Subject: Twin-head table tennis ball launcher

Hello,

We make table tennis training equipment and sell it through dealers under several brand names. We need a floor-standing launcher with two throwing heads, so that a coach can follow topspin with backspin without resetting anything. We expect to build 2,000 a year.

It must throw standard 40 mm, 2.7 g balls at up to 80 a minute and at 4 to 20 m/s, with topspin, backspin, or sidespin either way. Either head may throw the next ball. From the end of a 2,740 × 1,525 mm table it must reach both far corners. We want at least nine landing points across the width, and successive balls may go to any of them. Each head should tilt by hand from 15° down to 30° up. The heads must also rise by 140 mm, and must not drop when someone loosens them.

In use it may take 600 × 500 mm of floor, without net and control box. It may stand 1,250 mm high at its lowest setting and weigh 15 kg. It must hold 75 balls without the net. Our catch net hangs on a 25 mm pole and sheds balls low, so the rim that collects them can be no higher than 650 mm.

It works in dusty sports halls, on 100 to 240 V through a standard IEC lead. People will lift it by its upper body. Children use it, so keep fingers off whatever throws the balls. A jammed ball must come out without opening the mains side. One key on the control box must stop every motor, even if a controller hangs. Dealers must be able to change worn throwing parts with hand tools, and each brand needs its own badge.

We are plastics moulders with a small metal shop. Moulds with moving sides are our bottleneck, so use them sparingly. Final assembly is by hand.

Regards

# The design

**What the brief asks in numbers**

- 80 balls a minute leaves 0.75 s for feeding, choosing a head and aiming.
- A ball at 20 m/s carries 0.5 × 0.0027 × 20² = 0.54 J, or 0.7 W at full rate. Wheel speed sizes the throwing motors, not power.
- The muzzles lie 187 mm ahead of the pan axis and each head 66 mm aside. The far corner on the other head's side then needs atan(762.5/2,927) + 1.3° = 15.9° of pan.
- I estimate the mass at 11.4 kg, so lifting by the top pulls up to 112 N through the mast.

**Getting balls from a low rim to head height**

1. *Low basin, pushed queue.* The 650 mm rim rules out a hopper above the heads. A cup chain could lift the balls, but it would have to change length with the mast. Instead a three-finger rotor pushes balls round a bend and up a hollow column, so each ball pushed in below drives one out above. The basin's rim is at 573 mm.

2. *Feeder drive.* With the mast up, the queue rises about 1,030 mm: 26 balls × 0.0265 N = 0.7 N. The spring before the wheels adds 0.7 N. At the 46 mm ball orbit that is 0.064 N·m before friction. The drive is rated at 1 N·m, which leaves room for friction and dust. A 170 rpm gearmotor through 18:72 teeth turns the rotor at 42 rpm, so a ball takes about 0.48 s.

3. *Late balls.* A 0.3 mm spring-steel lip gives way where the fingers close on the drop channel. A leaf pawl stops the queue from running back. A sprung wire stirs the basin and rides over a lodged ball.

**One queue for two heads**

4. *A swinging spout.* Two columns would need two rotors and two sliding tubes, and only one could lie on the pan axis. I use one column and a gate that swings 40° with one ball inside it, so it never cuts the queue. Two optical sensors halt the feed with that ball in place. The swing takes about 0.15 s: 0.48 + 0.15 = 0.63 s, or 95 balls a minute.

**Speed, spin and aim**

5. *Two driven wheels a head.* One wheel against a pad gives only one sense of spin unless the head is turned over. With two, the faster wheel sets topspin or backspin, and rolling the barrel ±90° gives sidespin. The 50 mm wheels stand 37.5 mm apart and squeeze the ball by 2.5 mm. At 10,000 rpm their rims run at π × 0.05 × 167 = 26 m/s.

6. *Pan the carriage, not each head.* One stepper drives an 18-tooth pinion round a fixed sector of a 114-tooth gear. Crossing 32° at 120°/s, with 0.15 s to start and stop, takes 0.42 s. With about 0.04 kg·m² on the axis, reaching that speed in 0.15 s needs 0.56 N·m; the drive is rated at 1 N·m. The heads' overhang, 1.2 kg × 9.81 × 0.147 m = 1.7 N·m, puts about 100 N on each of two 6810 bearings 17 mm apart.

7. *Tilt on rubber washers.* A 0.6 kg head, its weight about 65 mm ahead of its pivot, needs 0.4 N·m. One washer, gripped at about 10 mm mean radius with a friction of 0.5, needs about 80 N of bolt pull, which the hand dial gives.

**A mast that stays up**

8. *Tube in tube.* A 47.7 mm tube slides in the 48 mm bore of the column. A spring pin drops into one of five holes 40 mm apart, so slack clamp screws cannot let the mast fall. At full lift 55 mm of tube stays inside.

9. *A metal path to the floor.* The most bending the free-standing mast sees is what tips the robot: 112 N × 0.18 m = 20 N·m. In a 30 mm moulded socket that would be a couple of about 1,000 N in ABS, which creeps. So two band clamps hold the column to an aluminium post on the steel base plate. Their grip alone might let the column slip upward in a lift, so an M4 screw reaches through the post into its wall: 112 N on 4 × 0.8 mm is 35 MPa. The post sees 20,000/2,304 = 9 MPa, and each of its two M6 bolts about 1 kN. The 8 mm plate also keeps weight low.

**Jams, mains and leads**

10. The near cover's screws are driven from the far side through sleeves, while the mains cover stays shut. Behind the near cover, a clear feed cover has two doors on thumb screws.

11. Leads run through two tubes behind the column, with free loops for lift and pan. The thicker tube also guides the mast. Start and Stop act on the motor relay through their own cores, past both controllers, and a parted lead drops the relay too.

**Making 2,000 a year**

- *Moulded:* ABS for most shells, with a V0 grade round the mains. PA6-GF30 for arms, motor brackets and pan plate. Clear PC for feed cover, doors and guards. Acetal meshes with PA6 in every gear pair. Walls are mostly 2.5 mm with 0.6 to 1° of draft.
- *Side holes:* mostly drilled in jigs. Only the frame, the covers of the pan and selector motors, and the control box's socket window need moving mould sides.
- *Metal:* tubes sawn or turned; base plate laser-cut; clamp halves die-cast from one die and drilled differently.
- *Film:* badge and dial faces die-cut, so a new brand needs only a new disc.
- *Bought:* motors, bearings, castors, power supply, hoses, indexing plunger and the 25 mm net clip.

**Putting it together**

1. Castors, plate, base, frame and post.
2. Rotor, shafts and stirrer; then column, drop neck and plinth.
3. Feed cover with its motor, then gears, doors and basin.
4. Clamp; then the mast, built on the bench with its bearings.
5. Power supply and board; pan plate with its motor.
6. Carriage closed round the gate and dropped onto its lugs; each neck with its head dropped in and screwed.
7. Leads and covers, then the control box.

For a new wheel, a dealer undoes two bracket screws and lifts the wheel unit off the barrel, since the wheel sits in the barrel's window. Then the guard and one screw come off, and the wheel slides off its adapter. The motor stays in its bracket.

**Check against the brief**

- Volume: not shown yet. The four moulds with moving sides must give 4 × 2,000 = 8,000 shots a year; their press time and the hours of hand assembly have to be worked out.
- Rate: 95 a minute by calculation. Some pockets will stay empty at speed; to be tested.
- Ball speed: 20 m/s allows 24% slip with both wheels flat out; both ends to be tested.
- Spin: topspin, backspin and sidespin met at middle speeds. Near 20 m/s one wheel must slow down to give spin, which uses up the reserve; to be tested. Both heads cannot give pure sidespin together; one rolls fully only when the other is turned about 30° aside. Whether that is enough must be asked of the buyer.
- Aim: met, ±20° against 15.9°, with eleven landing points.
- Tilt: met, −20° to +35°. The marked dial also does the tightening, so its marks shift and do not measure the angle; a fixed scale must go on the arm.
- Lift: travel met, 160 mm. Not dropping: missed in part. The pin holds the mast while the clamp is slack, but whoever pulls the pin must hold the mast, or it drops. A constant-force spring on the guide rod must carry the rising weight; its pull has to be worked out.
- Floor: met, about 500 × 420 mm with pan and castors at their worst.
- Height: met, about 1,115 mm with a head tilted and rolled.
- Mass: met by estimate, 11.4 kg.
- Capacity: about 90 balls estimated; to be tested. Rim met, 573 mm.
- Net pole: missed. The clip fits a 25 mm pole, but between basin rim and pan housing there is only about 130 mm of height for it at the lowest setting and 290 mm at the highest, too little to carry a net. The clip must sit on an arm that holds the pole clear of housing and panning heads.
- IEC lead: met for the fit, with a C14 inlet and a 100–240 V supply. The 3.15 A fuse is not shown to hold at 100 V: 24 V × 8.8 A is already 2.1 A there, before losses and power factor, which must be taken from the supply's data before release.
- Lifting by the carriage: missed as yet. A keeper at the rear only would let prying load two screws well beyond their 56 N share, so it runs all round the bearings on four screws, 28 N each in a straight lift. A screw ties column to post, but the height clamp holds the column by its grip alone, which is unproven, so a screw must tie these two as well. Lifting by one head is not covered. The fixings of carriage and necks must be sized to carry the whole robot.
- Fingers: missed in part. Guards over only the outer half of each wheel would leave one face and the rim open toward the barrel, so they run on to the barrel and leave gaps of about 5 mm, too narrow for a child's finger. But the barrel's 10 × 19 mm slot for the ball spring lies open just before the wheels, and the spring yields to a finger, so the slot needs a cover. A finger can also reach in at the muzzle. A small child's arm fits the 43 mm bore, so length alone cannot keep it out: a light barrier in a longer muzzle must brake the wheels before a finger gets to them. Braking time and length have to be worked out, and the length adds overhang.
- Jams: met. A late ball can still wedge above the rotor, and the upper door lets it out. There is no door higher up, so a ball stuck at the gate means opening the carriage.
- Stop key: missed in part. The wiring cuts the supply of every motor, even if a controller hangs, but the wheels have no brake yet and run down by themselves. The wheel brake must act at this key too. There is no separate emergency button.
- Wheel change and badge: met.
- Dust: to be tested. The pan bearings are shielded, but no joint is sealed.
- Known weakness: the base is narrow. About 10 N sideways at head height can lift a castor, so it should be pushed low down. The castors must stand further apart, within the 500 mm allowed; how far, and whether the plate must be heavier too, has to be worked out with the mast up and the net on its arm.

**Still open**

The model below does not have these changes yet.

- No release without them: muzzle with barrier and wheel brake, cover for the ball spring's slot, castor stance, fixings of carriage and necks, screw between height clamp and column, mast spring.
- Needed before the net is sold with it: the clip's arm.
- To follow: the tilt scale.

design.py (build123d, millimetres) builds the pieces and their assembly, and ends with product, the parts list, where each made piece names the folder of its shop programs. Its other words: bodies: what moves as one, the first standing still; joins: how the copies of a body hold; joints: a tree, each at 0 in the pose drawn; stops: copies that meet at the end of a range; couples: gears, screws, belts and cables; cables: drawn only; order: each copy with the way it comes from, and how far; show: about six seconds of the product at work; beside: lies by the product; yearly: how many are made in a year; spec: the ratings, loads, sizes and flows of such a product; drives: what moves each axis; tools: tool points with their payload. Part 1 of 4:

FILE: design.py
"""Twin-head table tennis ball launcher: basin, feeder cabinet, column, panning carriage, two heads and a control box."""

import math

from build123d import *


# ---- Common sizes
WALL, DRAFT, SHOW_DRAFT, SHUT_DRAFT, RIB = 2.5, 0.6, 1, 3, 1.8
BALL_D, BORE, TUBE_D = 40, 43, 50.8  # ITTF ball, its passage, and the 2 inch tube of column, drop neck and barrels
PILOT, CLEAR, BOSS_D, WELL_D, WELL_FLOOR = 2.3, 3.3, 5.9, 6.4, 2  # for ST2.9 screws
SMALL_PILOT, SMALL_CLEAR = 1.75, 2.5  # for ST2.2 screws
HARD_PILOT, SMALL_HARD_PILOT = 2.5, 1.9  # in polycarbonate and glass-filled nylon
INSERT_D, INSERT_L, INSERT_BOSS_D = 4, 4, 8  # M3 brass insert
SOCKET_PLAY, SOCKET_DEPTH = 0.2, 2.5  # of the rings that locate one moulding on another's bosses
DSUB_SCREWS = (-12.5, 12.5)  # flange of a D-sub 9 socket
SENSOR_D, SENSOR_L, MAGNET_D, MAGNET_H = 6, 14, 6, 3
GRIP, BOND, PEG_D, PEG_HOLE = 0.05, 0.2, 3, 3.5  # interference of a pressed seat, play of a bonded one, and the pegs of bonded trim

# ---- Base; corners are (x, y, radius)
BASE_Z0, BASE_Z1, BASE_WALL = 62, 84, 3
BASE_HALF = [(-138, -70, 300), (-127, -184, 15), (-73, -184, 15), (-73, -52, 68), (0, -52, 10), (12, -44, 10), (150, -44, 30), (185, -96, 40), (252, -96, 36)]
BASE = BASE_HALF + [(264, 0, 400)] + [(x, -y, r) for x, y, r in reversed(BASE_HALF)]
PLATE_T, PLATE_TOP, PLATE_INSET = 7.94, 72, 9
PLATE_Z = PLATE_TOP - PLATE_T
BASE_BOLTS, BASE_BOLT_HOLE = [(x, y) for x in (-85, 210) for y in (-18, 8)], 6.6
CASTORS = [(-104, -156), (-104, 156), (220, -64), (220, 64)]
CASTOR_D, CASTOR_TRAIL = 50, 18
BASE_SEAM, BASE_SEAM_W, BASE_SEAM_DEPTH = 8, 1.5, 0.6

# ---- Cabinet, drawn as seen from the side: x forward, y up, z toward the badge
CAB_X0, CAB_X1, CAB_TOP, CAB_HALF, CAB_R, BAND = -125, 253, 317, 31, 55, 3
FRAME = [(CAB_X0, BASE_Z1, 5), (CAB_X1, BASE_Z1, 5), (CAB_X1, CAB_TOP, CAB_R), (CAB_X0, CAB_TOP, 8)]
COVER = [(CAB_X0 + 1, BASE_Z1 + 1, 11), (CAB_X1 - 1, BASE_Z1 + 1, 11), (CAB_X1 - 1, CAB_TOP - 1, CAB_R - 1), (CAB_X0 + 1, CAB_TOP - 1, 11)]
COVER_Z, COVER_EDGE, PANEL_ROOT, LABEL_Z, PANEL_Z, POD_Z = 52, 9, 42, 60, 69, 85
LABEL_PANEL = [(-119, 140, 9), (90, 140, 9), (90, 284, 9), (-119, 284, 9)]
GEAR_PANEL = [(-120, 112, 10), (287, 112, 56), (177, 300, 10), (66, 300, 10), (66, 184, 2), (-120, 184, 10)]
POD = [(60, 309, 10), (60, 246, 10), (105, 246, 3), (105, 215, 27), (184, 215, 38), (184, 309, 10)]
FAR_PANEL = [(-113, 110, 12), (208, 110, 12), (208, 289, 12), (-113, 289, 12)]
BADGE_AT, BADGE_D, BADGE_DISC_D, BADGE_PEGS = (136, 251), 58, 43, [(-12, 0), (12, 0)]
VENTS = [(-87 + 20 * i, 125 + 4.2 * k) for i in range(3) for k in range(13)]
NEAR_SCREWS = [(-108, 101), (237, 101), (218, 283), (-111, 298)]
FAR_PANEL_SCREWS, FAR_EDGE_SCREWS, FAR_SEAT, SLEEVE_BORE = [(-98, 125), (-98, 274)], [(228, 130), (228, 250)], -34.5, 7.6
INLET_AT, SOCKET_Y = (66, 262), 175
SUPPLY_AT, SUPPLY_W, SUPPLY_H, SUPPLY_T, SUPPLY_EARS = (152, 199.5), 97, 159, 30, [(-54, 0), (54, 0)]
POWER_AT, POWER_W, POWER_H, BOARD_T, BOARD_R, BOARD_HOLE = (-32, 198), 140, 120, 1.6, 4, 3.2
POWER_HOLES = [(x * (POWER_W / 2 - 5), y * (POWER_H / 2 - 5)) for x in (-1, 1) for y in (-1, 1)]
DRAIN_AT, SEAT_H, COLUMN_SEAT_H, SEAT_D, SEAT_SCREWS, SEAT_SCREW_H = (60, 0), 30, 10, 56.4, [150, 210], 7  # drain hole, and the seats of drop neck and column
SPRUE_AT, AIR_WINDOW, HARNESS_WINDOW, LEAD_WINDOWS = (62, 168), (-66, 116), (-62, 280), [(45, 236), (-111, 205)]
POWER_PLUGS = {"supply": (-62, -40), "feed": (-62, 4), "index": (-62, 32), "panel": (62, -20), "drives": (-32, 51), "signals": (47, 51), **{k: (-18 + 12 * k, 51) for k in range(4)}}

# ---- Feeder
NECK_X, STIRRER_X, STIRRER_D, STIRRER_TOP = 169, 110, 6.35, 476
STIRRER_BUSH_D, STIRRER_BUSH_L, STIRRER_FLANGE_D, STIRRER_FLANGE_T, STIRRER_BOSS_Z = 9.53, 4.75, 12.7, 1.6, 436  # 1/4 inch flanged bush
STIRRER_PLAY, STIRRER_FLAT, STIRRER_FOOT, STIRRER_CLIP_D = 0.15, 2.3, 2, 4
WEB_Z, CHANNEL_WALL, STRIPPER_Z = 22, 2.3, 6
ROTOR_AT, ROTOR_R, ROTOR_W, BALL_ORBIT, FINGERS = (176, 172), 64, 8, 46, 3
EXIT_Y, BEND_R = ROTOR_AT[1] - BALL_ORBIT, 75
FEED_MODULE, MAIN_TEETH, TRANSFER_TEETH, PINION_TEETH, MITRE_TEETH, GEAR_W, GEAR_Z = 1.5, 72, 48, 18, 18, 8, 31
TRANSFER_AT = (STIRRER_X, ROTOR_AT[1] + math.sqrt((FEED_MODULE * (MAIN_TEETH + TRANSFER_TEETH) / 2) ** 2 - (ROTOR_AT[0] - STIRRER_X) ** 2))
MOTOR_WAY, MOTOR_REACH = 215, FEED_MODULE * (TRANSFER_TEETH + PINION_TEETH) / 2
FEED_MOTOR_AT = (TRANSFER_AT[0] + MOTOR_REACH * math.cos(math.radians(MOTOR_WAY)), TRANSFER_AT[1] + MOTOR_REACH * math.sin(math.radians(MOTOR_WAY)))
MITRE_R, MITRE_FACE = FEED_MODULE * MITRE_TEETH / 2, 4
STIRRER_Z = TRANSFER_AT[1] + MITRE_R - MITRE_FACE
SHELF_Y, SHELF_T = STIRRER_Z + GEAR_W + 0.2 + STIRRER_BUSH_L, 3  # carries the stirrer's lower bush, just over its gear
SHAFT_D, SHAFT_PLAY, SHAFT_FLAT, SHAFT_Z0, SHAFT_Z1 = 8, 0.2, 2.5, -28, 42
MITRE_SEAT_D, ROTOR_SEAT_D, SHAFT_BODY_D, SHAFT_HALF = 9.5, 11.1, 12.7, 19.8
CLIP_D, CLIP_T, CLIP_Z, CLIP_GROOVE = 6, 0.7, GEAR_Z + GEAR_W + 0.1, 0.75  # DIN 6799
BUSH_D, BUSH_L, BUSH_FLANGE = 12, 6, 2
GEARMOTOR_D, GEARMOTOR_L, GEARMOTOR_HOLES, GEARMOTOR_SHAFT, GEARMOTOR_FLAT = 37, 62, [(-15.5, 0), (15.5, 0)], 6, 2.5
INDEX_R = 24
INDEX_AT = (TRANSFER_AT[0] - INDEX_R, TRANSFER_AT[1])
FEED_COVER = [(-28, 312, 3), (-28, 99, 25), (248, 99, 72), (248, 252, 15), (206, 271, 8), (206, 312, 3)]
FEED_SCREWS = [(238, 240), (-11, 134), (45, 285), (50, 170)]
RAMP_ANGLE, RAMP_TOP, DROP_WALL_END = 20, 262, 280
LIP_AT, LIP_Z, LIP_T, LIP_R, LIP_RELIEF, LIP_ROOT_R, LIP_H, LIP_FOOT, LIP_TIP = (199.5, 305), -12, 0.3, 1.5, 8, 6, 20, 14, 248
DOORS, DOOR_W, DOOR_L, DOOR_R, DOOR_LAP, DOOR_EAR = [(NECK_X, 268, 0), (79, EXIT_Y, -90)], 42, 46, 12, 3, (-30, 0)  # x, y, turn
PAWL_AT, PAWL_Z, PAWL_T, PAWL_L = (137, EXIT_Y), 28.5, 0.3, 24
LEAF_T, LEAF_W, LEAF_ROOT, LEAF_L, LEAF_ANGLE, LEAF_R, LEAF_HOLE = 0.15, 8, 4, 15.5, 34, 1.5, 3.2
WIRE_D, WIRE_Z, WIRE_TAIL, WIRE_ARM, WIRE_TIP, WIRE_R, WIRE_ANGLE = 2, 454, 3, 25.5, 22, 4, 60
COIL_R, COIL_TURNS, COIL_PITCH = 12, 3.25, 4.5  # open turns round the stirrer's shaft; the quarter turn lines the tail up with the arm's tip
COIL_H, COIL_ANGLE = COIL_TURNS * COIL_PITCH, COIL_TURNS * 360
TAIL_ANGLE = math.degrees(math.asin(WIRE_R / (COIL_R - WIRE_R)))  # the tail leaves the top turn and crosses the shaft's axis
TAIL_L, TAIL_Z = (COIL_R - WIRE_R) * math.cos(math.radians(TAIL_ANGLE)) + WIRE_TAIL, WIRE_Z + COIL_H

# ---- Plinth, column and rods
PLINTH_TOP, PLINTH_DECK = 366, 3
PLINTH = [(-113, -CAB_HALF, 25), (200, -CAB_HALF, CAB_HALF), (200, CAB_HALF, CAB_HALF), (-113, CAB_HALF, 25)]
PLINTH_LUGS, PLINTH_SCREW_Z, PLINTH_HOLE_X, CUP_D, CUP_TOP = [-54.5, 75, 131], 302, 55, 30, 388
COLUMN_TOP, COLUMN_WALL, SLIT_W, SLIT_L = 660, 1.4, 2, 14
POST_T, POST_W, POST_TOP, POST_GROOVE_W, POST_GROOVE_DEPTH, POST_BOLTS_Y = 19.05, 38.1, 361, 14.29, 1.5, (-11, 11)
POST_X = -math.sqrt(TUBE_D ** 2 - POST_GROOVE_W ** 2) / 2 - POST_T / 2  # the column lies on the groove's edges
STRAPS_Z, STRAP_W, STRAP_T = (333, 353), 9, 0.6
POST_TIE_Z, POST_TIE_SUNK = 343, 3.3  # the screw between the band clamps ends just short of the column's bore
SLIDE_D, SLIDE_Z0, MAST_TOP, LIFT, LIFT_STEP = 47.7, 445, 711, 160, BALL_D
RODS, ROD_WALL, ROD_Z0, ROD_Z1 = [(-92, 15.875), (-71, 12.7)], 1, 142, 720
ROD_HOLES = [(x, d + play) for (x, d), play in zip(RODS, (0.4, 1))]  # only the thicker rod guides
CLAMP_H, CLAMP_WALL, CLAMP_GAP, EAR_T, EAR_Y, CLAMP_SCREW_Y = 30, 3.5, 2, 5, 38, 33.5
CLAMP_TOP = COLUMN_TOP + CLAMP_H / 2
CLAMP_PAD_X, CLAMP_PAD_W = 29.5, 16
POLE_D, POLE_GAP, POLE_CLIP_WALL, POLE_CLIP_SCREWS = 25, 21.5, 2.5, (7.5, 22.5)  # the clip takes the 25 pole of the catch net
POLE_X = CLAMP_PAD_X + POLE_CLIP_WALL + POLE_D / 2
PIN_Z, PIN_D, PIN_PLAY, PIN_STROKE = CLAMP_TOP - 7.5, 5, 0.3, 4  # indexing plunger
MAST_SCREWS, MAST_SCREW_Z = [60, 150], 696

# ---- Basin
BASIN_X, BASIN_TOP, RIM_Z0, RIM_Z1, RIM_SKIRT, RIM_SCREW_Z = 184, 568, 557, 573, 1.5, 563
RIM = [(153, 0, 450), (144, 99, 64), (0, 107, 1000), (-144, 99, 64), (-153, 0, 450), (-144, -99, 64), (0, -107, 1000), (144, -99, 64)]
BASIN_ROWS = [  # height at the spout's axis, share of the way from spout to rim, rise toward the front; the floor falls to the spout by 7 degrees or more; the first row is trimmed off
    (586, 1.008, -0.035), (BASIN_TOP, 1, 0), (550, 0.992, 0.035), (531, 0.982, 0.07), (513, 0.969, 0.105), (495, 0.951, 0.14), (480, 0.92, 0.175), (470, 0.87, 0.2), (463, 0.79, 0.22),
    (458, 0.69, 0.23), (453, 0.58, 0.23), (449, 0.47, 0.24), (445, 0.36, 0.25), (441, 0.25, 0.26), (437, 0.15, 0.27), (432, 0.075, 0.25), (425, 0.028, 0.17), (416, 0, 0)]
SPOUT_D, SPOUT_Z0, SPIGOT_D, SPIGOT_TOP, SPOUT_SCREW_Z, SPOUT_SCREWS = 53, 388, 49.2, 408, 398, [0, 120, 240]

# ---- Pan
HOUSING_Z0, HOUSING_Z1, HOUSING_R, COLLAR_D, COLLAR_Z = 703, 754.5, 41.5, 59.6, 690
HOUSING = [(-106, -HOUSING_R, 14), (HOUSING_R, -HOUSING_R, 26), (HOUSING_R, HOUSING_R, 26), (-106, HOUSING_R, 14)]  # the front corners hold two of the keeper's screws
BEARING_BORE, BEARING_D, BEARING_W, BEARING_Z = 50, 65, 7, (718, 735)  # 6810
TOWER_TOP = BEARING_Z[1] + BEARING_W
HUB_D, HUB_FLANGE_D, HUB_FLANGE_T, HUB_GROOVE_D, HUB_GROOVE_W, HUB_SCREW_R = 54, 69, 5, 49, 6, 30
SNAP_GROOVE_D, SNAP_GROOVE_W, SNAP_RING_D, SNAP_RING_T, HUB_FOOT = 48.8, 1.6, 53.4, 1.5, BEARING_Z[0] - 3.3  # snap ring SW 50
SPACER_D, SPACER_WALL = 63.5, 1.65
KEEPER_T, KEEPER_BORE, KEEPER_D, KEEPER_FRONT, KEEPER_SCREWS = 2.28, 60, 71, 32.3, [(x, y) for x in (-29, 29) for y in (-25, 25)]
KNOB_Z, LID_TOP, LID_SCREW_X = 748, HOUSING_Z1 + WALL, -28
KNOB_D, KNOB_H, KNOB_EYE_D, KNOB_EYE_Z, KNOB_TURN, PULL_RING_D, PULL_WIRE_D = 9, 10, 2.6, 6.5, 50, 24, 1.5
DECK_Z, DECK_T, PAN_PLATE_Z0, PAN_DISC_D, PLATFORM_X, PLATFORM_HALF = 769, 3.5, 758, 106, -157, 45
PAN_MODULE, SECTOR_TEETH, PAN_TEETH, SECTOR_Z, PAN_RANGE = 1, 114, 18, 745.5, 20
PAN_PINION_Z, PAN_STOP, STOP_PEG_R, STOP_PEG_D, STEPPER_PAD = SECTOR_Z + 1.5, 23, 45, 8, 0.8
STEPPER_X = -PAN_MODULE * (SECTOR_TEETH + PAN_TEETH) / 2
STEPPER_HOLES = [(x, y) for x in (-15.5, 15.5) for y in (-15.5, 15.5)]  # NEMA 17
SECTOR_SCREWS, FLOOR_HOLES, HOME_AT, TRUNK_R = [(-44, -13), (-44, 13)], [(-54, -27), (-54, 27)], (-80, -28), 95
TRUNK_D, TRUNK_SWING, TRUNK_SLOT_W, TIE_X, TIE_Z, TIE_POST_T = 4.5, 14, 11, -117.5, 782, 2.4
HOOD_STEPS = [(-132, -38, 44, 776), (-124, -39, 40, 809), (-106, -40, 33, 838)]  # x from, x to, half width, top
HOOD_SCREWS, HOOD_HOLE_X, DECK_HOLE_X = [(-114, -30), (-114, 30)], -56, -121
REAR_BOX_X1, REAR_BOX_Z0, REAR_BOX_SCREWS = -120, 699, [(-143, -33), (-143, 33)]
JUNCTION_X, JUNCTION_W, JUNCTION_H, JUNCTION_HOLES = -143, 22, 54, [(0, -23), (0, 23)]
JUNCTION_PLUGS = {"drives": (0, -15), "pan": (0, -9), "home": (0, -3), "ball 1": (-4.6, 3), "ball 2": (4.6, 3), "selector": (0, 9), "signals": (0, 15)}

# ---- Carriage, drawn as seen from the front: x across, y up, z forward
CARRIAGE_HALF, CARRIAGE_TOP, FRONT_Z, REAR_Z, HEAD_Y = 107, 903, 36, -34, 66
CARRIAGE = [(-CARRIAGE_HALF, DECK_Z, 24), (CARRIAGE_HALF, DECK_Z, 24), (CARRIAGE_HALF, CARRIAGE_TOP, 0), (-CARRIAGE_HALF, CARRIAGE_TOP, 0)]
FORK_R, FORK_ANGLE, FORK_KNEE, SENSOR_REACH = 40, 48, 57, 31
GATE_Y, GATE_SWING, GATE_R, GATE_WING, GATE_WALL, GATE_ROOF_R, GATE_POST_D = 782, 20, 41, 48, 2.6, 56, 8
GATE_TEETH, GATE_SEAT_Z, GATE_PINION_Z = 42, 45.2, 12
GATE_MOTOR_Y = GATE_Y + FEED_MODULE * (GATE_TEETH + PINION_TEETH) / 2
ARM_GAP, LUG_T, NECK_SCREW_Y, PLATE_LUG_X, PLATE_SCREW_Y = 32, 3.5, 892, 46, 781
LUG_SCREWS = [(side * HEAD_Y + way * ARM_GAP, NECK_SCREW_Y) for side in (-1, 1) for way in (-1, 1)] + [(side * PLATE_LUG_X, PLATE_SCREW_Y) for side in (-1, 1)]
SHELL_SCREWS, LUG_W, LUG_PLAY = [(-88, 800), (88, 800)], 10, 0.05
LEAD_HOLES, LEAD_EXIT_X, WEDGE_HOLE = [(-71, 874), (71, 874)], 66, (0, 862)
LEAD_SOCKET_W, LEAD_SOCKET_L, LEAD_FLANGE_T, LEAD_PLUG_L = 9, 10, 1.5, 12  # four-way connector of a head's motors
BOSS_Y, BOSS_DISC_D, BOSS_DISC_Z, NOSE_Z, NOSE_HALF, NOSE_Y0, NOSE_Y1 = 827, 110, 56, 131, 32, 798, 864
NOSE_SCREWS = [(-46, 818), (46, 818), (0, 873)]

# ---- Necks and heads; in a head z runs along the barrel from the tilt axis
NECK_TOP, HOSE_D, CUFF_L = 909, 46.4, 10
PIVOT_X, PIVOT_Z, TILTS, TILT_RANGE, ROLL_RANGE = 82, 994, (-8, 7), (-20, 35), 90
ARM_HEEL, ARM_TOE, ARM_R, ARM_T, ARM_BOSS = -30, 24, 15, 10, 20
TRIM = [(-26, 912, 2), (14, 912, 2), (60, 993, 4)]
TRIM_PEGS = [(0, 921), (25, 952)]
RING_D, RING_FLAT, RING_Z0, RING_Z1, BARREL_Z0, MUZZLE_Z, LOCK_Z = 68, 31, -16, 30, 9, 105, 20
WASHER_D, WASHER_BORE, WASHER_T = 27, 6.4, ARM_GAP - RING_FLAT
DIAL_D, DIAL_H, DIAL_FLOOR, DIAL_FACE_D, FILM_T, TICK_D, TICK_R, TICKS = 43, 15, 3, 37, 0.5, 2, 15, range(-30, 211, 20)
ROLL_COLLAR_D, ROLL_COLLAR_Z0, ROLL_COLLAR_Z1, LOCK_GROOVE_D, LOCK_GROOVE_W = 64, 30.3, 38, 47.8, 5
NIP_Z, WHEEL_D, WHEEL_GAP, TYRE_W, HUB_RIM_D = 68, 50, 37.5, 12, 40
WHEEL_OFFSET = (WHEEL_D + WHEEL_GAP) / 2
WINDOW_L, WINDOW_W, WINDOW_R, SADDLE_ENDS, SADDLE_SCREWS = 42, 19, 4, (40, 86), [47, 77]
LEAF_WAY, LEAF_Z, LEAF_SLOT_W, LEAF_SLOT_L, LEAF_SLOT_R = 315, 36, 10, 19, 2
BRACKET_Z0, BRACKET_Z1, SADDLE_Z, GUARD_R, GUARD_Z0, CAN_D, CAN_TOP = 14, 17.5, 27.9, 33, -14, 47, 59
GUARD_POSTS, CAP_POSTS = [(29.5, a) for a in (187, 270, 353)], [(18.7, a) for a in (0, 120, 240)]  # radius, angle
WHEEL_MOTOR_D, WHEEL_MOTOR_L, WHEEL_MOTOR_HOLES, WHEEL_SHAFT_D, WHEEL_SCREW_SUNK = 30, 38, [(0, -9.5), (0, 9.5)], 3.175, 0.9
ADAPTER_D, ADAPTER_FLAT, ADAPTER_FLANGE_D, ADAPTER_Z0, ADAPTER_SEAT, ADAPTER_Z1 = 7.95, 3.2, 12, -7.6, 0, 12
ADAPTER_BORE, ADAPTER_BORE_Z, ADAPTER_SCREW_Z, WHEEL_SHAFT_FLAT, WHEEL_FACE_Z = 3.2, 2.3, 9.5, 1.3, -8

# ---- Control box, drawn square to its panel
BOX_AT, BOX_TURN, BOX_SLOPE, BOX_W, BOX_D, BOX_SPLIT, BOX_DEPTH = (348, -274), 46, 16, 168, 146, -15, 42
KEYBOARD_W, KEYBOARD_H, KEYBOARD_Z = 158, 136, -10.5
BOX_SCREWS = [(x, y) for x in (-74, 74) for y in (-62, 63)]
KEYBOARD_SCREWS = [(-74, -32), (74, -32), (-30, 62), (34, 62), (-31, 15), (31, 15), (-38, -33), (38, -33), (0, -63)]
DIGITS = [(x, y) for x in (-59, 45) for y in (46, 15, -16)] + [(-4 + 13.2 * k, 46) for k in (-1, 0, 1)]
DIGIT_W, DIGIT_H, DIGIT_T = 12.6, 19, 8
SPOTS = [11.8 * k for k in range(-5, 6)]  # the eleven landing points
ROUND_KEYS = [(x, y + dy) for x in (-42, 62) for y in (46, 15, -16) for dy in (6, -6)] + [(24, 52), (24, 40), (-17, 23), (8, 23), (-21, 4), (21, 4)] + [(x, -45) for x in SPOTS]
BAR_KEYS = [(0, -17, 19, 10), (-20, -31, 14, 8), (20, -31, 14, 8)]  # x, y, width, height
KEY_D, BAR_KEY_R, KEY_PLAY, LAMP_D, OVERLAY_W, OVERLAY_H, OVERLAY_R = 7.4, 1.5, 0.35, 3, 152, 132, 3
LAMPS = [(x, -55) for x in SPOTS] + [(-17, 31.6), (8, 31.6), (0, -7), (20, -20)] + [(x, 4) for x in (-12, -6, 0, 6, 12)]
MAT_PEGS = [(-31, -10), (31, -10), (-31, 40), (33, 31), (-70, -45), (70, -45)]
BOX_SOCKET_Z, PANEL_PLUG = -36, (0, 24)


# ---- Sketches and features that many pieces share
def polar(radius, angle, centre=(0, 0)):
    return (centre[0] + radius * math.cos(math.radians(angle)), centre[1] + radius * math.sin(math.radians(angle)))


def lean(depth, draft=DRAFT):
    """How far a drafted wall moves over a depth."""
    return abs(depth) * math.tan(math.radians(draft))


def bends(corners, closed):
    """Each corner with its radius and the ways in and out."""
    points = [Vector(x, y) for x, y, _ in corners]
    for k, point in enumerate(points):
        before, after = (point - points[k - 1]).normalized(), (points[(k + 1) % len(points)] - point).normalized()
        if not closed and k in (0, len(points) - 1):
            before = after = after if k == 0 else before
        yield point, corners[k][2], before, after


def shifted(corners, left, closed=True):
    """The same line, moved to its left."""
    moved = []
    for point, radius, u, v in bends(corners, closed):
        point += Vector(-u.Y - v.Y, u.X + v.X) * (left / (1 + u.dot(v)))
        moved.append((point.X, point.Y, radius and max(radius - math.copysign(1, u.cross(v).Z) * left, 0)))
    return moved


def outline(corners, inset=0):
    """A polygon with rounded corners, drawn in by inset."""
    if sum(a[0] * b[1] - b[0] * a[1] for a, b in zip(corners, corners[1:] + corners[:1])) < 0:
        corners = corners[::-1]
    arcs = []
    for point, radius, u, v in bends(shifted(corners, inset), True):
        half = math.radians(u.get_angle(v)) / 2
        reach = radius * math.tan(half)
        arcs.append((point - u * reach, point + (v - u).normalized() * radius * (1 / math.cos(half) - 1) if radius else None, point + v * reach))
    with BuildSketch() as sketch:
        with BuildLine():
            for (start, middle, end), following in zip(arcs, arcs[1:] + arcs[:1]):
                if middle:
                    ThreePointArc(start, middle, end)
                if (following[0] - end).length > 1e-6:
                    Line(end, following[0])
        make_face()
    return sketch.sketch


def lane(path, right, left):
    """The strip between two offsets of an open path."""
    return outline(shifted(path, right, False) + shifted(path, left, False)[::-1])


def rect(x0, x1, y0, y1, radius=0, inset=0):
    return outline([(x0, y0, radius), (x1, y0, radius), (x1, y1, radius), (x0, y1, radius)], inset)


def discs(d, points=((0, 0),), bore=0):
    with BuildSketch() as sketch:
        with Locations(*points):
            Circle(d / 2)
            if bore:
                Circle(bore / 2, mode=Mode.SUBTRACT)
    return sketch.sketch


def slots(width, height, points, radius=0):
    with BuildSketch() as sketch:
        with Locations(*points):
            RectangleRounded(width, height, radius) if radius else Rectangle(width, height)
    return sketch.sketch


def hexagon(flats):
    with BuildSketch() as sketch:
        RegularPolygon(flats / 2, 6, major_radius=False)
    return sketch.sketch


def arc_slot(radius, middle, half_angle, width):
    with BuildSketch() as sketch:
        SlotArc(Edge.make_three_point_arc(*(polar(radius, middle + k * half_angle) for k in (-1, 0, 1))), width)
    return sketch.sketch


def prisms(sketch, z0, z1, draft=DRAFT, edge=0):
    """The sketch carried from z0 to z1, narrowing by the draft, its far edge rounded."""
    solids, way = [], math.copysign(1, z1 - z0)
    for face in sketch.faces():
        solid = Solid.extrude(face, (0, 0, z1 - z0))
        if draft:
            solid = solid.draft([f for f in solid.faces() if abs(f.normal_at().Z) < 0.01], Plane((0, 0, 0), z_dir=(0, 0, way)), draft)
        if edge:
            solid = solid.fillet(edge, solid.faces().sort_by(Axis.Z)[-1 if way > 0 else 0].outer_wire().edges())
        solids.append(solid.moved(Pos(0, 0, z0)))
    return solids


def pad(sketch, z0, z1, draft=DRAFT, edge=0):
    add(prisms(sketch, z0, z1, draft, edge))


def pocket(sketch, z0, z1, draft=DRAFT, edge=0):
    add(prisms(sketch, z0, z1, draft, edge), mode=Mode.SUBTRACT)


def pierce(sketch, z0, z1):
    pocket(sketch, z0, z1, 0)


def bosses(points, root, tip, pilot=PILOT):
    """Screw bosses, cored for a thread-forming screw."""
    way = math.copysign(1, tip - root)
    pad(discs(BOSS_D + 2 * lean(tip - root), points), root - way * 0.5, tip)
    pocket(discs(pilot, points), tip, tip - way * min(abs(tip - root) + 0.3, 22))


def insert_bosses(points, root, tip, mouth, depth):
    """Bosses for brass inserts, which go in at one end, the mouth."""
    way, inward = math.copysign(1, tip - root), math.copysign(1, (root + tip) / 2 - mouth)
    pad(discs(INSERT_BOSS_D + 2 * lean(tip - root), points), root - way * 0.5, tip)
    pocket(discs(3.6, points), mouth, mouth + inward * depth)
    pierce(discs(INSERT_D, points), mouth, mouth + inward * INSERT_L)


def boss_sockets(points, way):
    """Rings on the ends of two wells take the bosses of the other moulding: one round, one slotted toward it."""
    bore, line = BOSS_D + SOCKET_PLAY + 2 * lean(SOCKET_DEPTH, SHUT_DRAFT), Vector(points[1]) - Vector(points[0])
    with BuildSketch() as slot:
        with Locations(points[1]):
            SlotCenterToCenter(0.6, bore, rotation=math.degrees(math.atan2(line.Y, line.X)))
    pad(discs(WELL_D + 2 * RIB - 0.2, points), 0, way * SOCKET_DEPTH)
    pocket(discs(bore, points[:1]) + slot.sketch, way * SOCKET_DEPTH, 0, SHUT_DRAFT)


def wells(points, mouth, end):
    """Cups that bring a screw's head down to the piece that it holds."""
    way, bore = math.copysign(1, end - mouth), WELL_D + 2 * lean(end - mouth)
    pad(discs(bore + 2 * RIB, points), mouth + way * (WALL - 0.5), end)
    pocket(discs(bore, points), mouth, end - way * WELL_FLOOR)
    pierce(discs(CLEAR, points), end - way * WELL_FLOOR, end)


def hole(at, along, d, depth, tap=False):
    """A hole that is drilled in a jig; a tapped one has its thread's diameter."""
    return {"at": tuple(at), "along": tuple(along), "d": d, "depth": depth, "tap": tap}


def radial(radius, angle, z, d, depth, centre=(0, 0), tap=False):
    return hole((*polar(radius, angle, centre), z), (*polar(-1, angle), 0), d, depth, tap)


def drill(holes):
    if holes:
        add([Solid.make_cylinder(h["d"] / 2, h["depth"], Plane(h["at"], z_dir=h["along"])) for h in holes], mode=Mode.SUBTRACT)


def turned(profile, mode=Mode.ADD):
    """A body of revolution about z through (radius, z) points."""
    with BuildSketch(Plane.XZ) as section:
        Polygon(*profile, align=None)
    revolve(section.sketch, Axis.Z, mode=mode)


def flatted(d, flat):
    """A round with a flat toward +x."""
    with BuildSketch() as sketch:
        Circle(d / 2)
        with Locations((flat + d / 2, 0)):
            Rectangle(d, d, mode=Mode.SUBTRACT)
    return sketch.sketch


def flank(module, teeth):
    """Radius and half angle along a 20 degree involute tooth, from root to tip, with backlash."""
    pitch = module * teeth / 2
    base, root, tip = pitch * math.cos(math.radians(20)), pitch - 1.25 * module, pitch + module
    involute = lambda r: math.tan(math.acos(min(base / r, 1))) - math.acos(min(base / r, 1))
    half = lambda r: math.degrees((math.pi / 2 - 0.1) / teeth + involute(pitch) - involute(r))
    return [(r, half(r)) for r in ([root] if base > root + 0.1 else []) + [max(base, root), pitch, tip]]


def toothed(profile, teeth):
    """A wheel's outline from one flank, with a tooth toward +x."""
    with BuildSketch() as sketch:
        with BuildLine():
            for k in range(teeth):
                rising, falling = ([polar(r, 360 * k / teeth + side * a) for r, a in profile] for side in (-1, 1))
                for points in (rising, falling):
                    ThreePointArc(*points[-3:])
                    if len(points) > 3:
                        Line(*points[:2])
                Line(rising[-1], falling[-1])
                Line(falling[0], polar(profile[0][0], 360 * (k + 1) / teeth - profile[0][1]))
        make_face()
    return sketch.sketch


# ---- Base
POST_BOLTS = [(POST_X, y) for y in POST_BOLTS_Y]


def post_window():
    return slots(POST_T + 1, POST_W + 1, [(POST_X, 0)], 1)


def make_base():
    deck = BASE_Z1 - BASE_WALL
    with BuildPart() as base:
        pad(outline(BASE), BASE_Z0, BASE_Z1, SHOW_DRAFT, edge=7)
        pocket(outline(BASE, BASE_WALL), BASE_Z0, deck, SHOW_DRAFT, edge=4)
        for x0, x1, y0, y1 in [(-105, -103, -176, 176), (-128, 254, -31, -29), (-128, 254, 29, 31), (227, 229, -85, 85)]:  # ribs
            pad(rect(x0, x1, y0, y1), deck + 0.5, PLATE_TOP)
        pad(slots(2, 60, [(x, 0) for x in range(-55, 200, 55)]), deck + 0.5, PLATE_TOP + 1)
        pad(discs(13, BASE_BOLTS), deck + 0.5, PLATE_TOP)
        pocket(discs(6.8, BASE_BOLTS), PLATE_TOP, BASE_Z1)
        pocket(discs(12, CASTORS), PLATE_TOP, deck - 3)
        pierce(post_window(), deck, BASE_Z1)
        pocket(outline(BASE, BASE_SEAM) - outline(BASE, BASE_SEAM + BASE_SEAM_W), BASE_Z1, BASE_Z1 - BASE_SEAM_DEPTH, 10)
    return base.part


CASTOR_HOLES = [hole((x, y, PLATE_T), (0, 0, -1), 8, PLATE_T, tap=True) for x, y in CASTORS]


def make_base_plate():
    with BuildPart() as plate:
        extrude(outline(BASE, PLATE_INSET), PLATE_T)
        pierce(discs(BASE_BOLT_HOLE, BASE_BOLTS + POST_BOLTS), 0, PLATE_T)
        drill(CASTOR_HOLES)
    return plate.part


POST_L, POST_GROOVE_L = POST_TOP - PLATE_TOP, POST_TOP - CAB_TOP + 3
POST_HOLES = [hole((0, y, 0), (0, 0, 1), 6, 18, tap=True) for y in POST_BOLTS_Y]
POST_TIE_HOLES = [hole((-POST_T / 2, 0, POST_TIE_Z - PLATE_TOP), (1, 0, 0), d, depth, tap) for d, depth, tap in ((7.5, POST_TIE_SUNK, False), (4, POST_T, True))]


def make_mast_post():  # takes the column's bending down to the steel plate, past the plastic frame
    with BuildPart() as post:
        extrude(slots(POST_T, POST_W, [(0, 0)]), POST_L)
        with BuildSketch(Plane.YZ.offset(POST_T / 2)):
            with Locations((0, POST_L)):
                SlotCenterToCenter(2 * POST_GROOVE_L, POST_GROOVE_W, rotation=90)
        extrude(amount=-POST_GROOVE_DEPTH, mode=Mode.SUBTRACT)
        drill(POST_HOLES + POST_TIE_HOLES)
    return post.part


# ---- Cabinet
def channel(grow, top):
    """Drop channel, rotor chamber with the ramp that leads into it, exit, bend and riser."""
    half = BORE / 2 + grow
    foot = polar(BALL_ORBIT + half, RAMP_ANGLE, ROTOR_AT)
    head = (foot[0] - lean(RAMP_TOP + grow - foot[1], RAMP_ANGLE), RAMP_TOP + grow)
    with BuildSketch() as sketch:
        add(rect(NECK_X - half, NECK_X + half, ROTOR_AT[1], top))
        add(discs(2 * (BALL_ORBIT + half), [ROTOR_AT]))
        add(outline([(*ROTOR_AT, 0), (*foot, 0), (*head, 0), (ROTOR_AT[0], head[1], 0)]))
        add(lane([(ROTOR_AT[0], EXIT_Y, 0), (0, EXIT_Y, BEND_R), (0, top, 0)], -half, half))
    return sketch.sketch


def channel_half(side, top):
    """What the frame and the feed cover each carry: half of the walls, a stripper rib and two bush seats."""
    root, shafts = side * (WEB_Z + 0.5), [ROTOR_AT, TRANSFER_AT]
    pad(channel(CHANNEL_WALL, top) - channel(0, top + 5) - rect(NECK_X, CAB_X1, RAMP_TOP - 0.5, DROP_WALL_END), root, 0)  # the feed lip is the wall below its end
    pad(rect(ROTOR_AT[0] - ROTOR_R + 0.5, ROTOR_AT[0], EXIT_Y + BORE / 2 + 0.1, EXIT_Y + BORE / 2 + CHANNEL_WALL - 0.1), root, side * STRIPPER_Z)
    pad(discs(BUSH_D + 2 * WALL, shafts), root, side * (WEB_Z + BUSH_L))
    pierce(discs(BUSH_D - GRIP, shafts), side * WEB_Z, side * (WEB_Z + BUSH_L))


def through_band(sketch, y0, y1, draft=0):
    """A plan sketch, carried upright through the frame's band."""
    return [Plane.XZ.location.inverse() * s for s in prisms(sketch, y0, y1, draft)]


def frame_openings():
    """What the slides form in the band: top, bottom and rear. One pin of the top reaches down to the stirrer's shelf."""
    top = [discs(BORE, [(0, 0), (NECK_X, 0)]), post_window(), slots(15, 4, [(x, 0) for x in PLINTH_LUGS])] + [discs(d, [(x, 0)]) for x, d in ROD_HOLES]
    stirrer = through_band(discs(STIRRER_FLANGE_D + 0.5, [(STIRRER_X, 0)]), SHELF_Y, CAB_TOP) + through_band(discs(STIRRER_BUSH_D - GRIP, [(STIRRER_X, 0)]), SHELF_Y - SHELF_T, SHELF_Y)
    socket = Plane.YZ.offset(CAB_X0) * Solid.extrude(slots(11.5, 20, [(0, 0)], 2).face(), (0, 0, 9.5))
    bottom = through_band(discs(BASE_BOLT_HOLE, BASE_BOLTS) + discs(10, [DRAIN_AT]) + post_window(), BASE_Z1, BASE_Z1 + 4)
    return [s for sketch in top for s in through_band(sketch, CAB_TOP - 3.7, CAB_TOP)] + stirrer, bottom, [socket.moved(Pos(0, SOCKET_Y, 0))]


def seat_holes(radius, d, depth, tap=False):
    return [radial(radius, a, CAB_TOP + SEAT_SCREW_H, d, depth, tap=tap) for a in SEAT_SCREWS]


SOCKET_HOLES = [hole((CAB_X0, SOCKET_Y, z), (1, 0, 0), SMALL_PILOT, 10) for z in DSUB_SCREWS]  # D-sub 9
FRAME_HOLES = SOCKET_HOLES + [hole((NECK_X + h["at"][0], h["at"][2], h["at"][1]), (h["along"][0], 0, h["along"][1]), CLEAR, 8) for h in seat_holes(SEAT_D / 2 + 0.5, CLEAR, 8)]
FAR_SCREWS = FAR_PANEL_SCREWS + FAR_EDGE_SCREWS
SUPPLY_SCREWS = [(SUPPLY_AT[0] + x, SUPPLY_AT[1] + y) for x, y in SUPPLY_EARS]
POWER_SCREWS = [(POWER_AT[0] + x, POWER_AT[1] + y) for x, y in POWER_HOLES]


def make_frame(holes=FRAME_HOLES):
    back = -WEB_Z - WALL
    with BuildPart() as frame:
        pad(outline(FRAME), -CAB_HALF, CAB_HALF, 0)
        pocket(outline(FRAME, BAND), CAB_HALF, -WEB_Z)
        pocket(outline(FRAME, BAND), -CAB_HALF, back)
        channel_half(-1, CAB_TOP - 2)
        bosses(FEED_SCREWS, -WEB_Z, 0)
        bosses([LIP_AT], -WEB_Z, LIP_Z)
        shelf = rect(STIRRER_X - 10.5, STIRRER_X + 10.5, SHELF_Y - SHELF_T, SHELF_Y + 10) - rect(STIRRER_X - 8.2, STIRRER_X + 8.2, SHELF_Y + 0.35, CAB_TOP)
        pad(shelf, -WEB_Z - 0.5, 9)
        bosses([(x, PLINTH_SCREW_Z) for x in PLINTH_LUGS], -WEB_Z, -1.1)
        bosses(FAR_SCREWS + SUPPLY_SCREWS + POWER_SCREWS, back, FAR_SEAT)
        wells(NEAR_SCREWS, back, CAB_HALF)
        pad(discs(5, [SPRUE_AT]), back + 0.5, FAR_SEAT)  # foot of the sprue
        for window in (discs(GEARMOTOR_D + 4, [FEED_MOTOR_AT]), discs(16, LEAD_WINDOWS), slots(44, 24, [AIR_WINDOW], 6), slots(32, 18, [HARNESS_WINDOW], 6)):
            pierce(window, back, -WEB_Z)
        pad(slots(6, 5.4, [(CAB_X0 + 5.5, SOCKET_Y)]), -WEB_Z - 0.5, 16)  # takes the socket's screws
        for x, height in ((0, COLUMN_SEAT_H), (NECK_X, SEAT_H)):
            add(through_band(discs(SEAT_D, [(x, 0)]), CAB_TOP - 1, CAB_TOP + height, SHOW_DRAFT))
            add(through_band(discs(TUBE_D + 0.35 + 2 * lean(height), [(x, 0)]), CAB_TOP + height, CAB_TOP, DRAFT), mode=Mode.SUBTRACT)
        add(through_band(rect(POST_X, 0, -16.5, 16.5), CAB_TOP + COLUMN_SEAT_H, CAB_TOP, DRAFT), mode=Mode.SUBTRACT)  # the column's seat is open toward the post
        add([s for group in frame_openings() for s in group], mode=Mode.SUBTRACT)
        drill(holes)
    return frame.part


FEED_MOTOR_SCREWS = [(FEED_MOTOR_AT[0] + x, FEED_MOTOR_AT[1] + y) for x, y in GEARMOTOR_HOLES]

DOOR_PLACES = [Pos(x, y) * Rot(0, 0, turn) for x, y, turn in DOORS]
DOOR_SCREWS = [tuple((place * Pos(*DOOR_EAR)).position)[:2] for place in DOOR_PLACES]


def door_window(grow=0):
    return slots(DOOR_W + 2 * grow, DOOR_L + 2 * grow, [(0, 0)], DOOR_R + grow)


def make_feed_cover():
    face = WEB_Z + WALL
    with BuildPart() as cover:
        pad(outline(FEED_COVER), WEB_Z, face, SHOW_DRAFT)
        channel_half(1, FEED_COVER[0][1] - 0.5)
        wells(FEED_SCREWS, face, 0)
        boss_sockets(FEED_SCREWS[:2], -1)
        insert_bosses(DOOR_SCREWS, WEB_Z, face - 6, face, 6)
        for place in DOOR_PLACES:
            pierce(place * door_window(), WEB_Z, face)
        pad(discs(LEAF_W - 0.5, [PAWL_AT]), face - 0.5, PAWL_Z)
        pocket(discs(HARD_PILOT, [PAWL_AT]), PAWL_Z, WEB_Z)
        pad(discs(SENSOR_D + 4, [INDEX_AT]), face - 0.5, WEB_Z + BUSH_L)
        pierce(discs(SENSOR_D + BOND, [INDEX_AT]), WEB_Z, WEB_Z + BUSH_L)
        for window in (discs(12.1, [FEED_MOTOR_AT]), discs(CLEAR, FEED_MOTOR_SCREWS), slots(PAWL_L, LEAF_W + 1, [(PAWL_AT[0] - PAWL_L / 2 - 6, PAWL_AT[1])], 1.5)):
            pierce(window, WEB_Z, face)
    return cover.part


def make_jam_door():  # lets a ball out above the rotor, or behind the pawl
    with BuildPart() as door:
        pad(door_window(DOOR_LAP) + rect(DOOR_EAR[0] - 5, 0, -5, 5, 4.9), 0, WALL, SHOW_DRAFT)
        pad(door_window(-0.25), 0, -WALL, SHUT_DRAFT)
        pocket(door_window(-0.25 - WALL), WALL, 0, SHUT_DRAFT)
        pierce(discs(CLEAR, [DOOR_EAR]), 0, WALL)
    return door.part


LIP_FACE, LIP_REACH = NECK_X + BORE / 2 + CHANNEL_WALL + 0.05 - LIP_AT[0], LIP_AT[1] - LIP_TIP


def make_feed_lip():  # where the fingers close on the drop channel, it gives way to a late ball as far as the ramp
    root = [(-LIP_FOOT / 2, LIP_RELIEF, LIP_ROOT_R), (-LIP_FOOT / 2, LIP_R + LIP_T, 0), (0, LIP_R + LIP_T, 0)]
    with BuildPart() as lip:
        extrude(Plane.XZ * lane([(LEAF_ROOT, 0, 0), (LIP_FACE, 0, LIP_R + LIP_T), (LIP_FACE, LIP_H, 0)], -LIP_T, 0), LIP_FOOT / 2, both=True)
        extrude(Plane.YZ.offset(LIP_FACE) * outline([(-LIP_REACH, LIP_RELIEF, 3), *root, (0, LIP_H, 0), (-LIP_REACH, LIP_H, 3)]), LIP_T, dir=(1, 0, 0))
        pierce(discs(LEAF_HOLE), 0, LIP_T)
    return lip.part


def make_feed_rotor():
    with BuildSketch() as star:
        Circle(ROTOR_R)
        with PolarLocations(BALL_ORBIT + 15, FINGERS):
            SlotCenterToCenter(30, BALL_D + 2, mode=Mode.SUBTRACT)
        fillet([v for v in star.vertices() if abs(Vector(v).length - ROTOR_R) < 0.01 and abs(v.Y) > 1], 4)
    with BuildSketch() as hollow:
        add(star.sketch)
        offset(amount=-WALL)
    with BuildPart() as rotor:
        pad(star.sketch, ROTOR_W / 2, -ROTOR_W / 2)
        pocket(hollow.sketch, ROTOR_W / 2, WALL - ROTOR_W / 2)
        pad(discs(ROTOR_SEAT_D + 6), 2 - ROTOR_W / 2, ROTOR_W / 2)
        for k in range(FINGERS):
            pad(lane([(*polar(r, 60 + 360 * k / FINGERS), 0) for r in (7, ROTOR_R - 1.5)], -RIB / 2, RIB / 2), 2 - ROTOR_W / 2, ROTOR_W / 2 - 1)
        pierce(discs(ROTOR_SEAT_D - GRIP), -ROTOR_W / 2, ROTOR_W / 2)
    return rotor.part


def spur_wheel(teeth, magnets=()):
    with BuildPart() as wheel:
        extrude(toothed(flank(FEED_MODULE, teeth), teeth), GEAR_W)
        pocket(discs(FEED_MODULE * (teeth - 6), bore=SHAFT_D + 6), 0, GEAR_W - WALL, SHOW_DRAFT)
        pierce(flatted(SHAFT_D - SHAFT_PLAY + 0.05, SHAFT_FLAT + 0.05), 0, GEAR_W)
        if magnets:
            pad(discs(MAGNET_D + 3.5, magnets), GEAR_W - 2, 0)
            pierce(discs(MAGNET_D + BOND, magnets), 0, MAGNET_H)
            pocket(discs(4, magnets), MAGNET_H, GEAR_W - 2)
    return wheel.part


INDEX_MAGNETS = [(INDEX_R, 0), (-INDEX_R, 0)]


def make_main_gear():
    return spur_wheel(MAIN_TEETH)


def make_transfer_gear():  # two magnets show that the feeder turns; it needs no timing, as the ball sensors halt it
    return spur_wheel(TRANSFER_TEETH, INDEX_MAGNETS)


def make_feed_pinion():
    with BuildPart() as pinion:
        extrude(toothed(flank(FEED_MODULE, PINION_TEETH), PINION_TEETH), GEAR_W)
        pocket(discs(18.5, bore=GEARMOTOR_SHAFT + 5), 0, GEAR_W - WALL, SHOW_DRAFT)
        pad(discs(GEARMOTOR_SHAFT + 5), 0, -3.5)
        pierce(flatted(GEARMOTOR_SHAFT - GRIP, GEARMOTOR_FLAT), -3.5, GEAR_W)
    return pinion.part


def mitre_gear(bore, hub_d, length):
    """A straight mitre gear under its apex at the origin."""
    cone = MITRE_R * math.sqrt(2)
    profile = [(MITRE_R * math.tan(math.pi / 4 + math.atan(r / cone - 1)), a * math.sqrt(2) - 0.15) for r, a in flank(FEED_MODULE, MITRE_TEETH * math.sqrt(2))]
    small = 1 - MITRE_FACE / MITRE_R
    with BuildPart() as gear:
        loft([toothed(profile, MITRE_TEETH).face().moved(Pos(0, 0, -MITRE_R)), toothed([(r * small, a) for r, a in profile], MITRE_TEETH).face().moved(Pos(0, 0, MITRE_FACE - MITRE_R))], ruled=True)
        pad(discs(hub_d), -MITRE_R, MITRE_FACE - MITRE_R - length)
        pierce(bore, -MITRE_R - length, 0)
    return gear.part


MITRE_SHOULDER = MITRE_FACE - MITRE_R


def make_drive_mitre():
    return mitre_gear(discs(MITRE_SEAT_D - GRIP), MITRE_SEAT_D + 5, SHAFT_HALF + MITRE_SHOULDER - 0.1)


def make_stirrer_mitre():
    return mitre_gear(Rot(0, 0, -180 / MITRE_TEETH) * flatted(STIRRER_D + 0.05, STIRRER_FLAT + 0.05), STIRRER_D + 5, GEAR_W)


def make_feeder_shaft():  # mitre gear or rotor is pressed over its knurled seat up to a shoulder
    journal, mitre, rotor, body, lead = (SHAFT_D - SHAFT_PLAY) / 2, MITRE_SEAT_D / 2, ROTOR_SEAT_D / 2, SHAFT_BODY_D / 2, 0.3
    with BuildPart() as shaft:
        turned([(0, SHAFT_Z0), (journal - lead, SHAFT_Z0), (journal, SHAFT_Z0 + lead), (journal, -SHAFT_HALF), (mitre - lead, -SHAFT_HALF), (mitre, lead - SHAFT_HALF),
                (mitre, MITRE_SHOULDER), (rotor - lead, MITRE_SHOULDER), (rotor, MITRE_SHOULDER + lead), (rotor, ROTOR_W / 2), (body, ROTOR_W / 2),
                (body, SHAFT_HALF - lead), (body - lead, SHAFT_HALF), (journal, SHAFT_HALF), (journal, SHAFT_Z1 - lead), (journal - lead, SHAFT_Z1), (0, SHAFT_Z1)])
        pierce(discs(SHAFT_BODY_D, bore=CLIP_D), CLIP_Z, CLIP_Z + CLIP_GROOVE)
        pierce(rect(SHAFT_FLAT, body, -body, body), GEAR_Z, SHAFT_Z1)
    return shaft.part


STIRRER_L, STIRRER_CLIP_Z = STIRRER_TOP - STIRRER_Z, -CLIP_GROOVE - 0.05
STIRRER_HOLES = [radial(STIRRER_D / 2, 0, TAIL_Z - STIRRER_Z, WIRE_D + 0.1, STIRRER_D), hole((0, 0, STIRRER_L), (0, 0, -1), 3, STIRRER_TOP - TAIL_Z + 2, tap=True)]


def make_stirrer_shaft():  # its gear slides onto a flat, between the flat's shoulder and a clip
    r = STIRRER_D / 2
    with BuildPart() as shaft:
        turned([(0, -STIRRER_FOOT), (r - 0.3, -STIRRER_FOOT), (r, 0.3 - STIRRER_FOOT), (r, STIRRER_L), (0, STIRRER_L)])
        pierce(discs(2 * STIRRER_D, bore=STIRRER_CLIP_D), STIRRER_CLIP_Z, STIRRER_CLIP_Z + CLIP_GROOVE)
        pierce(rect(STIRRER_FLAT, STIRRER_D, -r, r), -STIRRER_FOOT, GEAR_W)
        drill(STIRRER_HOLES)
    return shaft.part


def make_stirrer_wire():  # its coil lets the arm ride over a ball that has lodged in the funnel, and winds tighter under drag
    with BuildPart() as wire:
        with BuildLine():
            coil = Helix(COIL_PITCH, COIL_H, COIL_R)
            entry = JernArc(coil @ 1, polar(1, COIL_ANGLE + 90), WIRE_R, 90 + TAIL_ANGLE)
            tail = Line(entry @ 1, entry @ 1 + (entry % 1) * TAIL_L)
            arm = Line(coil @ 0, (COIL_R, -WIRE_ARM))
            bend = JernArc(arm @ 1, arm % 1, WIRE_R, WIRE_ANGLE)
            Line(bend @ 1, bend @ 1 + (bend % 1) * WIRE_TIP)
        with BuildSketch(Plane(tail @ 1, z_dir=tail % 1)):
            Circle(WIRE_D / 2)
        sweep()
    return wire.part


def leaf_spring(thickness, length):
    knee = (LEAF_ROOT + LEAF_R * math.tan(math.radians(LEAF_ANGLE / 2)), 0)
    tip = polar(length + knee[0] - LEAF_ROOT, -LEAF_ANGLE, knee)
    with BuildPart() as leaf:
        extrude(Plane.XZ * lane([(-LEAF_ROOT, 0, 0), (*knee, LEAF_R), (*tip, 0)], 0, thickness), LEAF_W / 2, both=True)
        pierce(discs(LEAF_HOLE), 0, thickness)
    return leaf.part


def make_ball_spring():  # stops a rolling ball 9 mm before the tyres; the queue pushes it past against 0.7 N
    return leaf_spring(LEAF_T, LEAF_L)


def make_feed_pawl():  # keeps the column of balls from running back into the rotor
    return leaf_spring(PAWL_T, PAWL_L)

def stepped_cover(side, panels):
    """A side cover with its raised panels: (corners, height, draft, edge radius)."""
    steps = [(COVER, CAB_HALF, COVER_Z, SHOW_DRAFT, COVER_EDGE)] + [(corners, PANEL_ROOT, *rest) for corners, *rest in panels]
    for corners, z0, z1, draft, edge in steps:
        pad(outline(corners), side * z0, side * z1, draft, edge)
    for corners, z0, z1, draft, edge in steps:
        pocket(outline(corners, WALL), side * z0, side * (z1 - WALL), draft, edge - WALL)


def make_near_cover():
    with BuildPart() as cover:
        stepped_cover(1, [(LABEL_PANEL, LABEL_Z, 6, 4), (GEAR_PANEL, PANEL_Z, 6, 5), (POD, POD_Z, 3, 5)])
        insert_bosses(NEAR_SCREWS, COVER_Z - WALL, CAB_HALF, CAB_HALF, 17)  # it comes off whenever a ball jams
        pierce(slots(17, 2, VENTS), PANEL_Z - WALL, PANEL_Z)
        pierce(discs(PEG_HOLE, [(BADGE_AT[0] + x, BADGE_AT[1] + y) for x, y in BADGE_PEGS]), POD_Z - WALL, POD_Z)
    return cover.part


def make_far_cover():
    with BuildPart() as cover:
        stepped_cover(-1, [(FAR_PANEL, PANEL_Z, 6, 5)])
        wells(FAR_PANEL_SCREWS, -PANEL_Z, FAR_SEAT)
        wells(FAR_EDGE_SCREWS, -COVER_Z, FAR_SEAT)
        web, bore = -WEB_Z - WALL - 0.2, SLEEVE_BORE + 2 * lean(COVER_Z - WEB_Z)
        pad(discs(bore + 2 * RIB, NEAR_SCREWS), 1 - COVER_Z, web)  # sleeves lead a driver to the near cover's screws while the mains side stays shut
        pocket(discs(bore, NEAR_SCREWS), -COVER_Z, web)
        pierce(slots(17, 2, [(x + 20, y + 100) for x, y in VENTS]), WALL - PANEL_Z, -PANEL_Z)
        pierce(slots(47.2, 27.7, [INLET_AT], 1), WALL - PANEL_Z, -PANEL_Z)  # cut-out of a snap-in IEC C14 inlet
    return cover.part


def make_badge_bezel():
    with BuildPart() as bezel:
        pad(discs(BADGE_D), 0, 4.5, 5, edge=2.5)
        pocket(discs(BADGE_DISC_D + 3), 4.5, WALL, 30)
        pad(discs(PEG_D, BADGE_PEGS), 0, -3, 0)
    return bezel.part


def make_badge_disc():
    with BuildPart() as disc:
        extrude(discs(BADGE_DISC_D), FILM_T)
    return disc.part


PLINTH_HOLES = [hole((x, -2, PLINTH_SCREW_Z), (0, 1, 0), CLEAR, 4) for x in PLINTH_LUGS]


def make_plinth(holes=PLINTH_HOLES):
    deck, foot = PLINTH_TOP - PLINTH_DECK, PLINTH_SCREW_Z - 6
    with BuildPart() as plinth:
        pad(outline(PLINTH), CAB_TOP, PLINTH_TOP, SHOW_DRAFT, edge=2)
        pocket(outline(PLINTH, WALL), CAB_TOP, deck, SHOW_DRAFT)
        pad(slots(14, 2.2 + 2 * lean(deck - PLINTH_SCREW_Z), [(x, 0) for x in PLINTH_LUGS]), deck + 0.5, foot)  # lugs
        pad(discs(CUP_D, [(STIRRER_X, 0)]), PLINTH_TOP - 0.5, CUP_TOP, SHOW_DRAFT, edge=1)
        pocket(discs(CUP_D - 8, [(STIRRER_X, 0)]), CUP_TOP, PLINTH_TOP, SHOW_DRAFT)
        pad(discs(RODS[0][1] + 6, [(RODS[0][0], 0)]), PLINTH_TOP - 0.5, PLINTH_TOP + 4, SHOW_DRAFT)
        for opening in (discs(TUBE_D + 0.2, [(0, 0), (NECK_X, 0)]), discs(STIRRER_D + 2.5, [(STIRRER_X, 0)]), discs(7, [(PLINTH_HOLE_X, 0)]), *(discs(d, [(x, 0)]) for x, d in ROD_HOLES)):
            pierce(opening, deck, PLINTH_TOP + 4)
        drill(holes)
    return plinth.part


# ---- Basin
def spout_holes(radius, d, depth, centre=(0, 0), tap=False):
    return [radial(radius, a, SPOUT_SCREW_Z, d, depth, centre, tap) for a in SPOUT_SCREWS]


SPIGOT_HOLES, NECK_FOOT_HOLES = spout_holes(SPIGOT_D / 2, 3, 4, tap=True), seat_holes(TUBE_D / 2, 3, 5, tap=True)
NECK_HOLES = SPIGOT_HOLES + NECK_FOOT_HOLES


def make_drop_neck():
    with BuildPart() as neck:
        turned([(BORE / 2, CAB_TOP), (TUBE_D / 2 - 0.5, CAB_TOP), (TUBE_D / 2, CAB_TOP + 0.5), (TUBE_D / 2, SPOUT_Z0), (SPIGOT_D / 2, SPOUT_Z0), (SPIGOT_D / 2, SPIGOT_TOP - 0.5),
                (SPIGOT_D / 2 - 0.5, SPIGOT_TOP), (BORE / 2, SPIGOT_TOP)])
        drill(NECK_HOLES)
    return neck.part


RIM_HALF = [RIM[k][k // 2] - RIM[k][2] * (math.hypot(1, (RIM[k][k // 2] - RIM[1][k // 2]) / RIM[1][1 - k // 2]) - 1) for k in (0, 2)]  # half length, half width
RIM_SPOTS = [(RIM_HALF[k % 2], 90 * k) for k in range(4)]
RIM_HOLES = [radial(r, a, RIM_SCREW_Z, d, depth) for d, depth in ((SMALL_CLEAR, 3.2), (SMALL_PILOT, 12)) for r, a in RIM_SPOTS]
BASIN_HOLES = [radial(r - 1.5, a, RIM_SCREW_Z, SMALL_CLEAR, 5) for r, a in RIM_SPOTS] + spout_holes(SPOUT_D / 2 + 1, CLEAR, 5, (NECK_X - BASIN_X, 0))


def bowl(wall):
    """Sections that pass from the rim's outline to the round spout, moved in by wall."""
    centre, sections = Vector(NECK_X - BASIN_X, 0), []
    for k, (z, share, rise) in enumerate(BASIN_ROWS):
        (z0, share0, _), (z1, share1, _) = BASIN_ROWS[max(k - 1, 0)], BASIN_ROWS[min(k + 1, len(BASIN_ROWS) - 1)]
        slope = math.atan2((share0 - share1) * RIM_HALF[1], z0 - z1)
        inset = wall * math.cos(slope)
        rim = outline(RIM, RIM_SKIRT + 0.5 + inset).face().outer_wire()
        points = [rim @ (i / 48) - centre for i in range(48)]
        points = [p * share + p.normalized() * (SPOUT_D / 2 - 0.4 - inset) * (1 - share) for p in points]
        points = [centre + p + Vector(0, 0, z + rise * p.X + wall * math.sin(slope)) for p in points]
        sections.append(Face(Wire([Edge.make_spline(points, periodic=True, parameters=list(range(49)))])))
    return sections


def make_basin(holes=BASIN_HOLES):
    spout, stirrer = [(NECK_X - BASIN_X, 0)], [(STIRRER_X - BASIN_X, 0)]
    with BuildPart() as basin:
        loft(bowl(0))
        pad(discs(SPOUT_D + 0.8, spout), 426, SPOUT_Z0)
        loft(bowl(WALL), mode=Mode.SUBTRACT)
        pierce(rect(-160, 160, -120, 120), BASIN_TOP, BASIN_TOP + 30)
        pocket(discs(BORE + 3, spout), 430, SPIGOT_TOP, 2)
        pocket(discs(SPIGOT_D + 0.7, spout), SPOUT_Z0, SPIGOT_TOP)
        pad(discs(STIRRER_BUSH_D + 4.6, stirrer), STIRRER_BOSS_Z, STIRRER_BOSS_Z - 14)  # bearing of the stirrer
        pierce(discs(STIRRER_BUSH_D - GRIP, stirrer), STIRRER_BOSS_Z, STIRRER_BOSS_Z - STIRRER_BUSH_L)
        pocket(discs(STIRRER_D + 2.5, stirrer), STIRRER_BOSS_Z - STIRRER_BUSH_L, STIRRER_BOSS_Z - 14)
        drill(holes)
    return basin.part
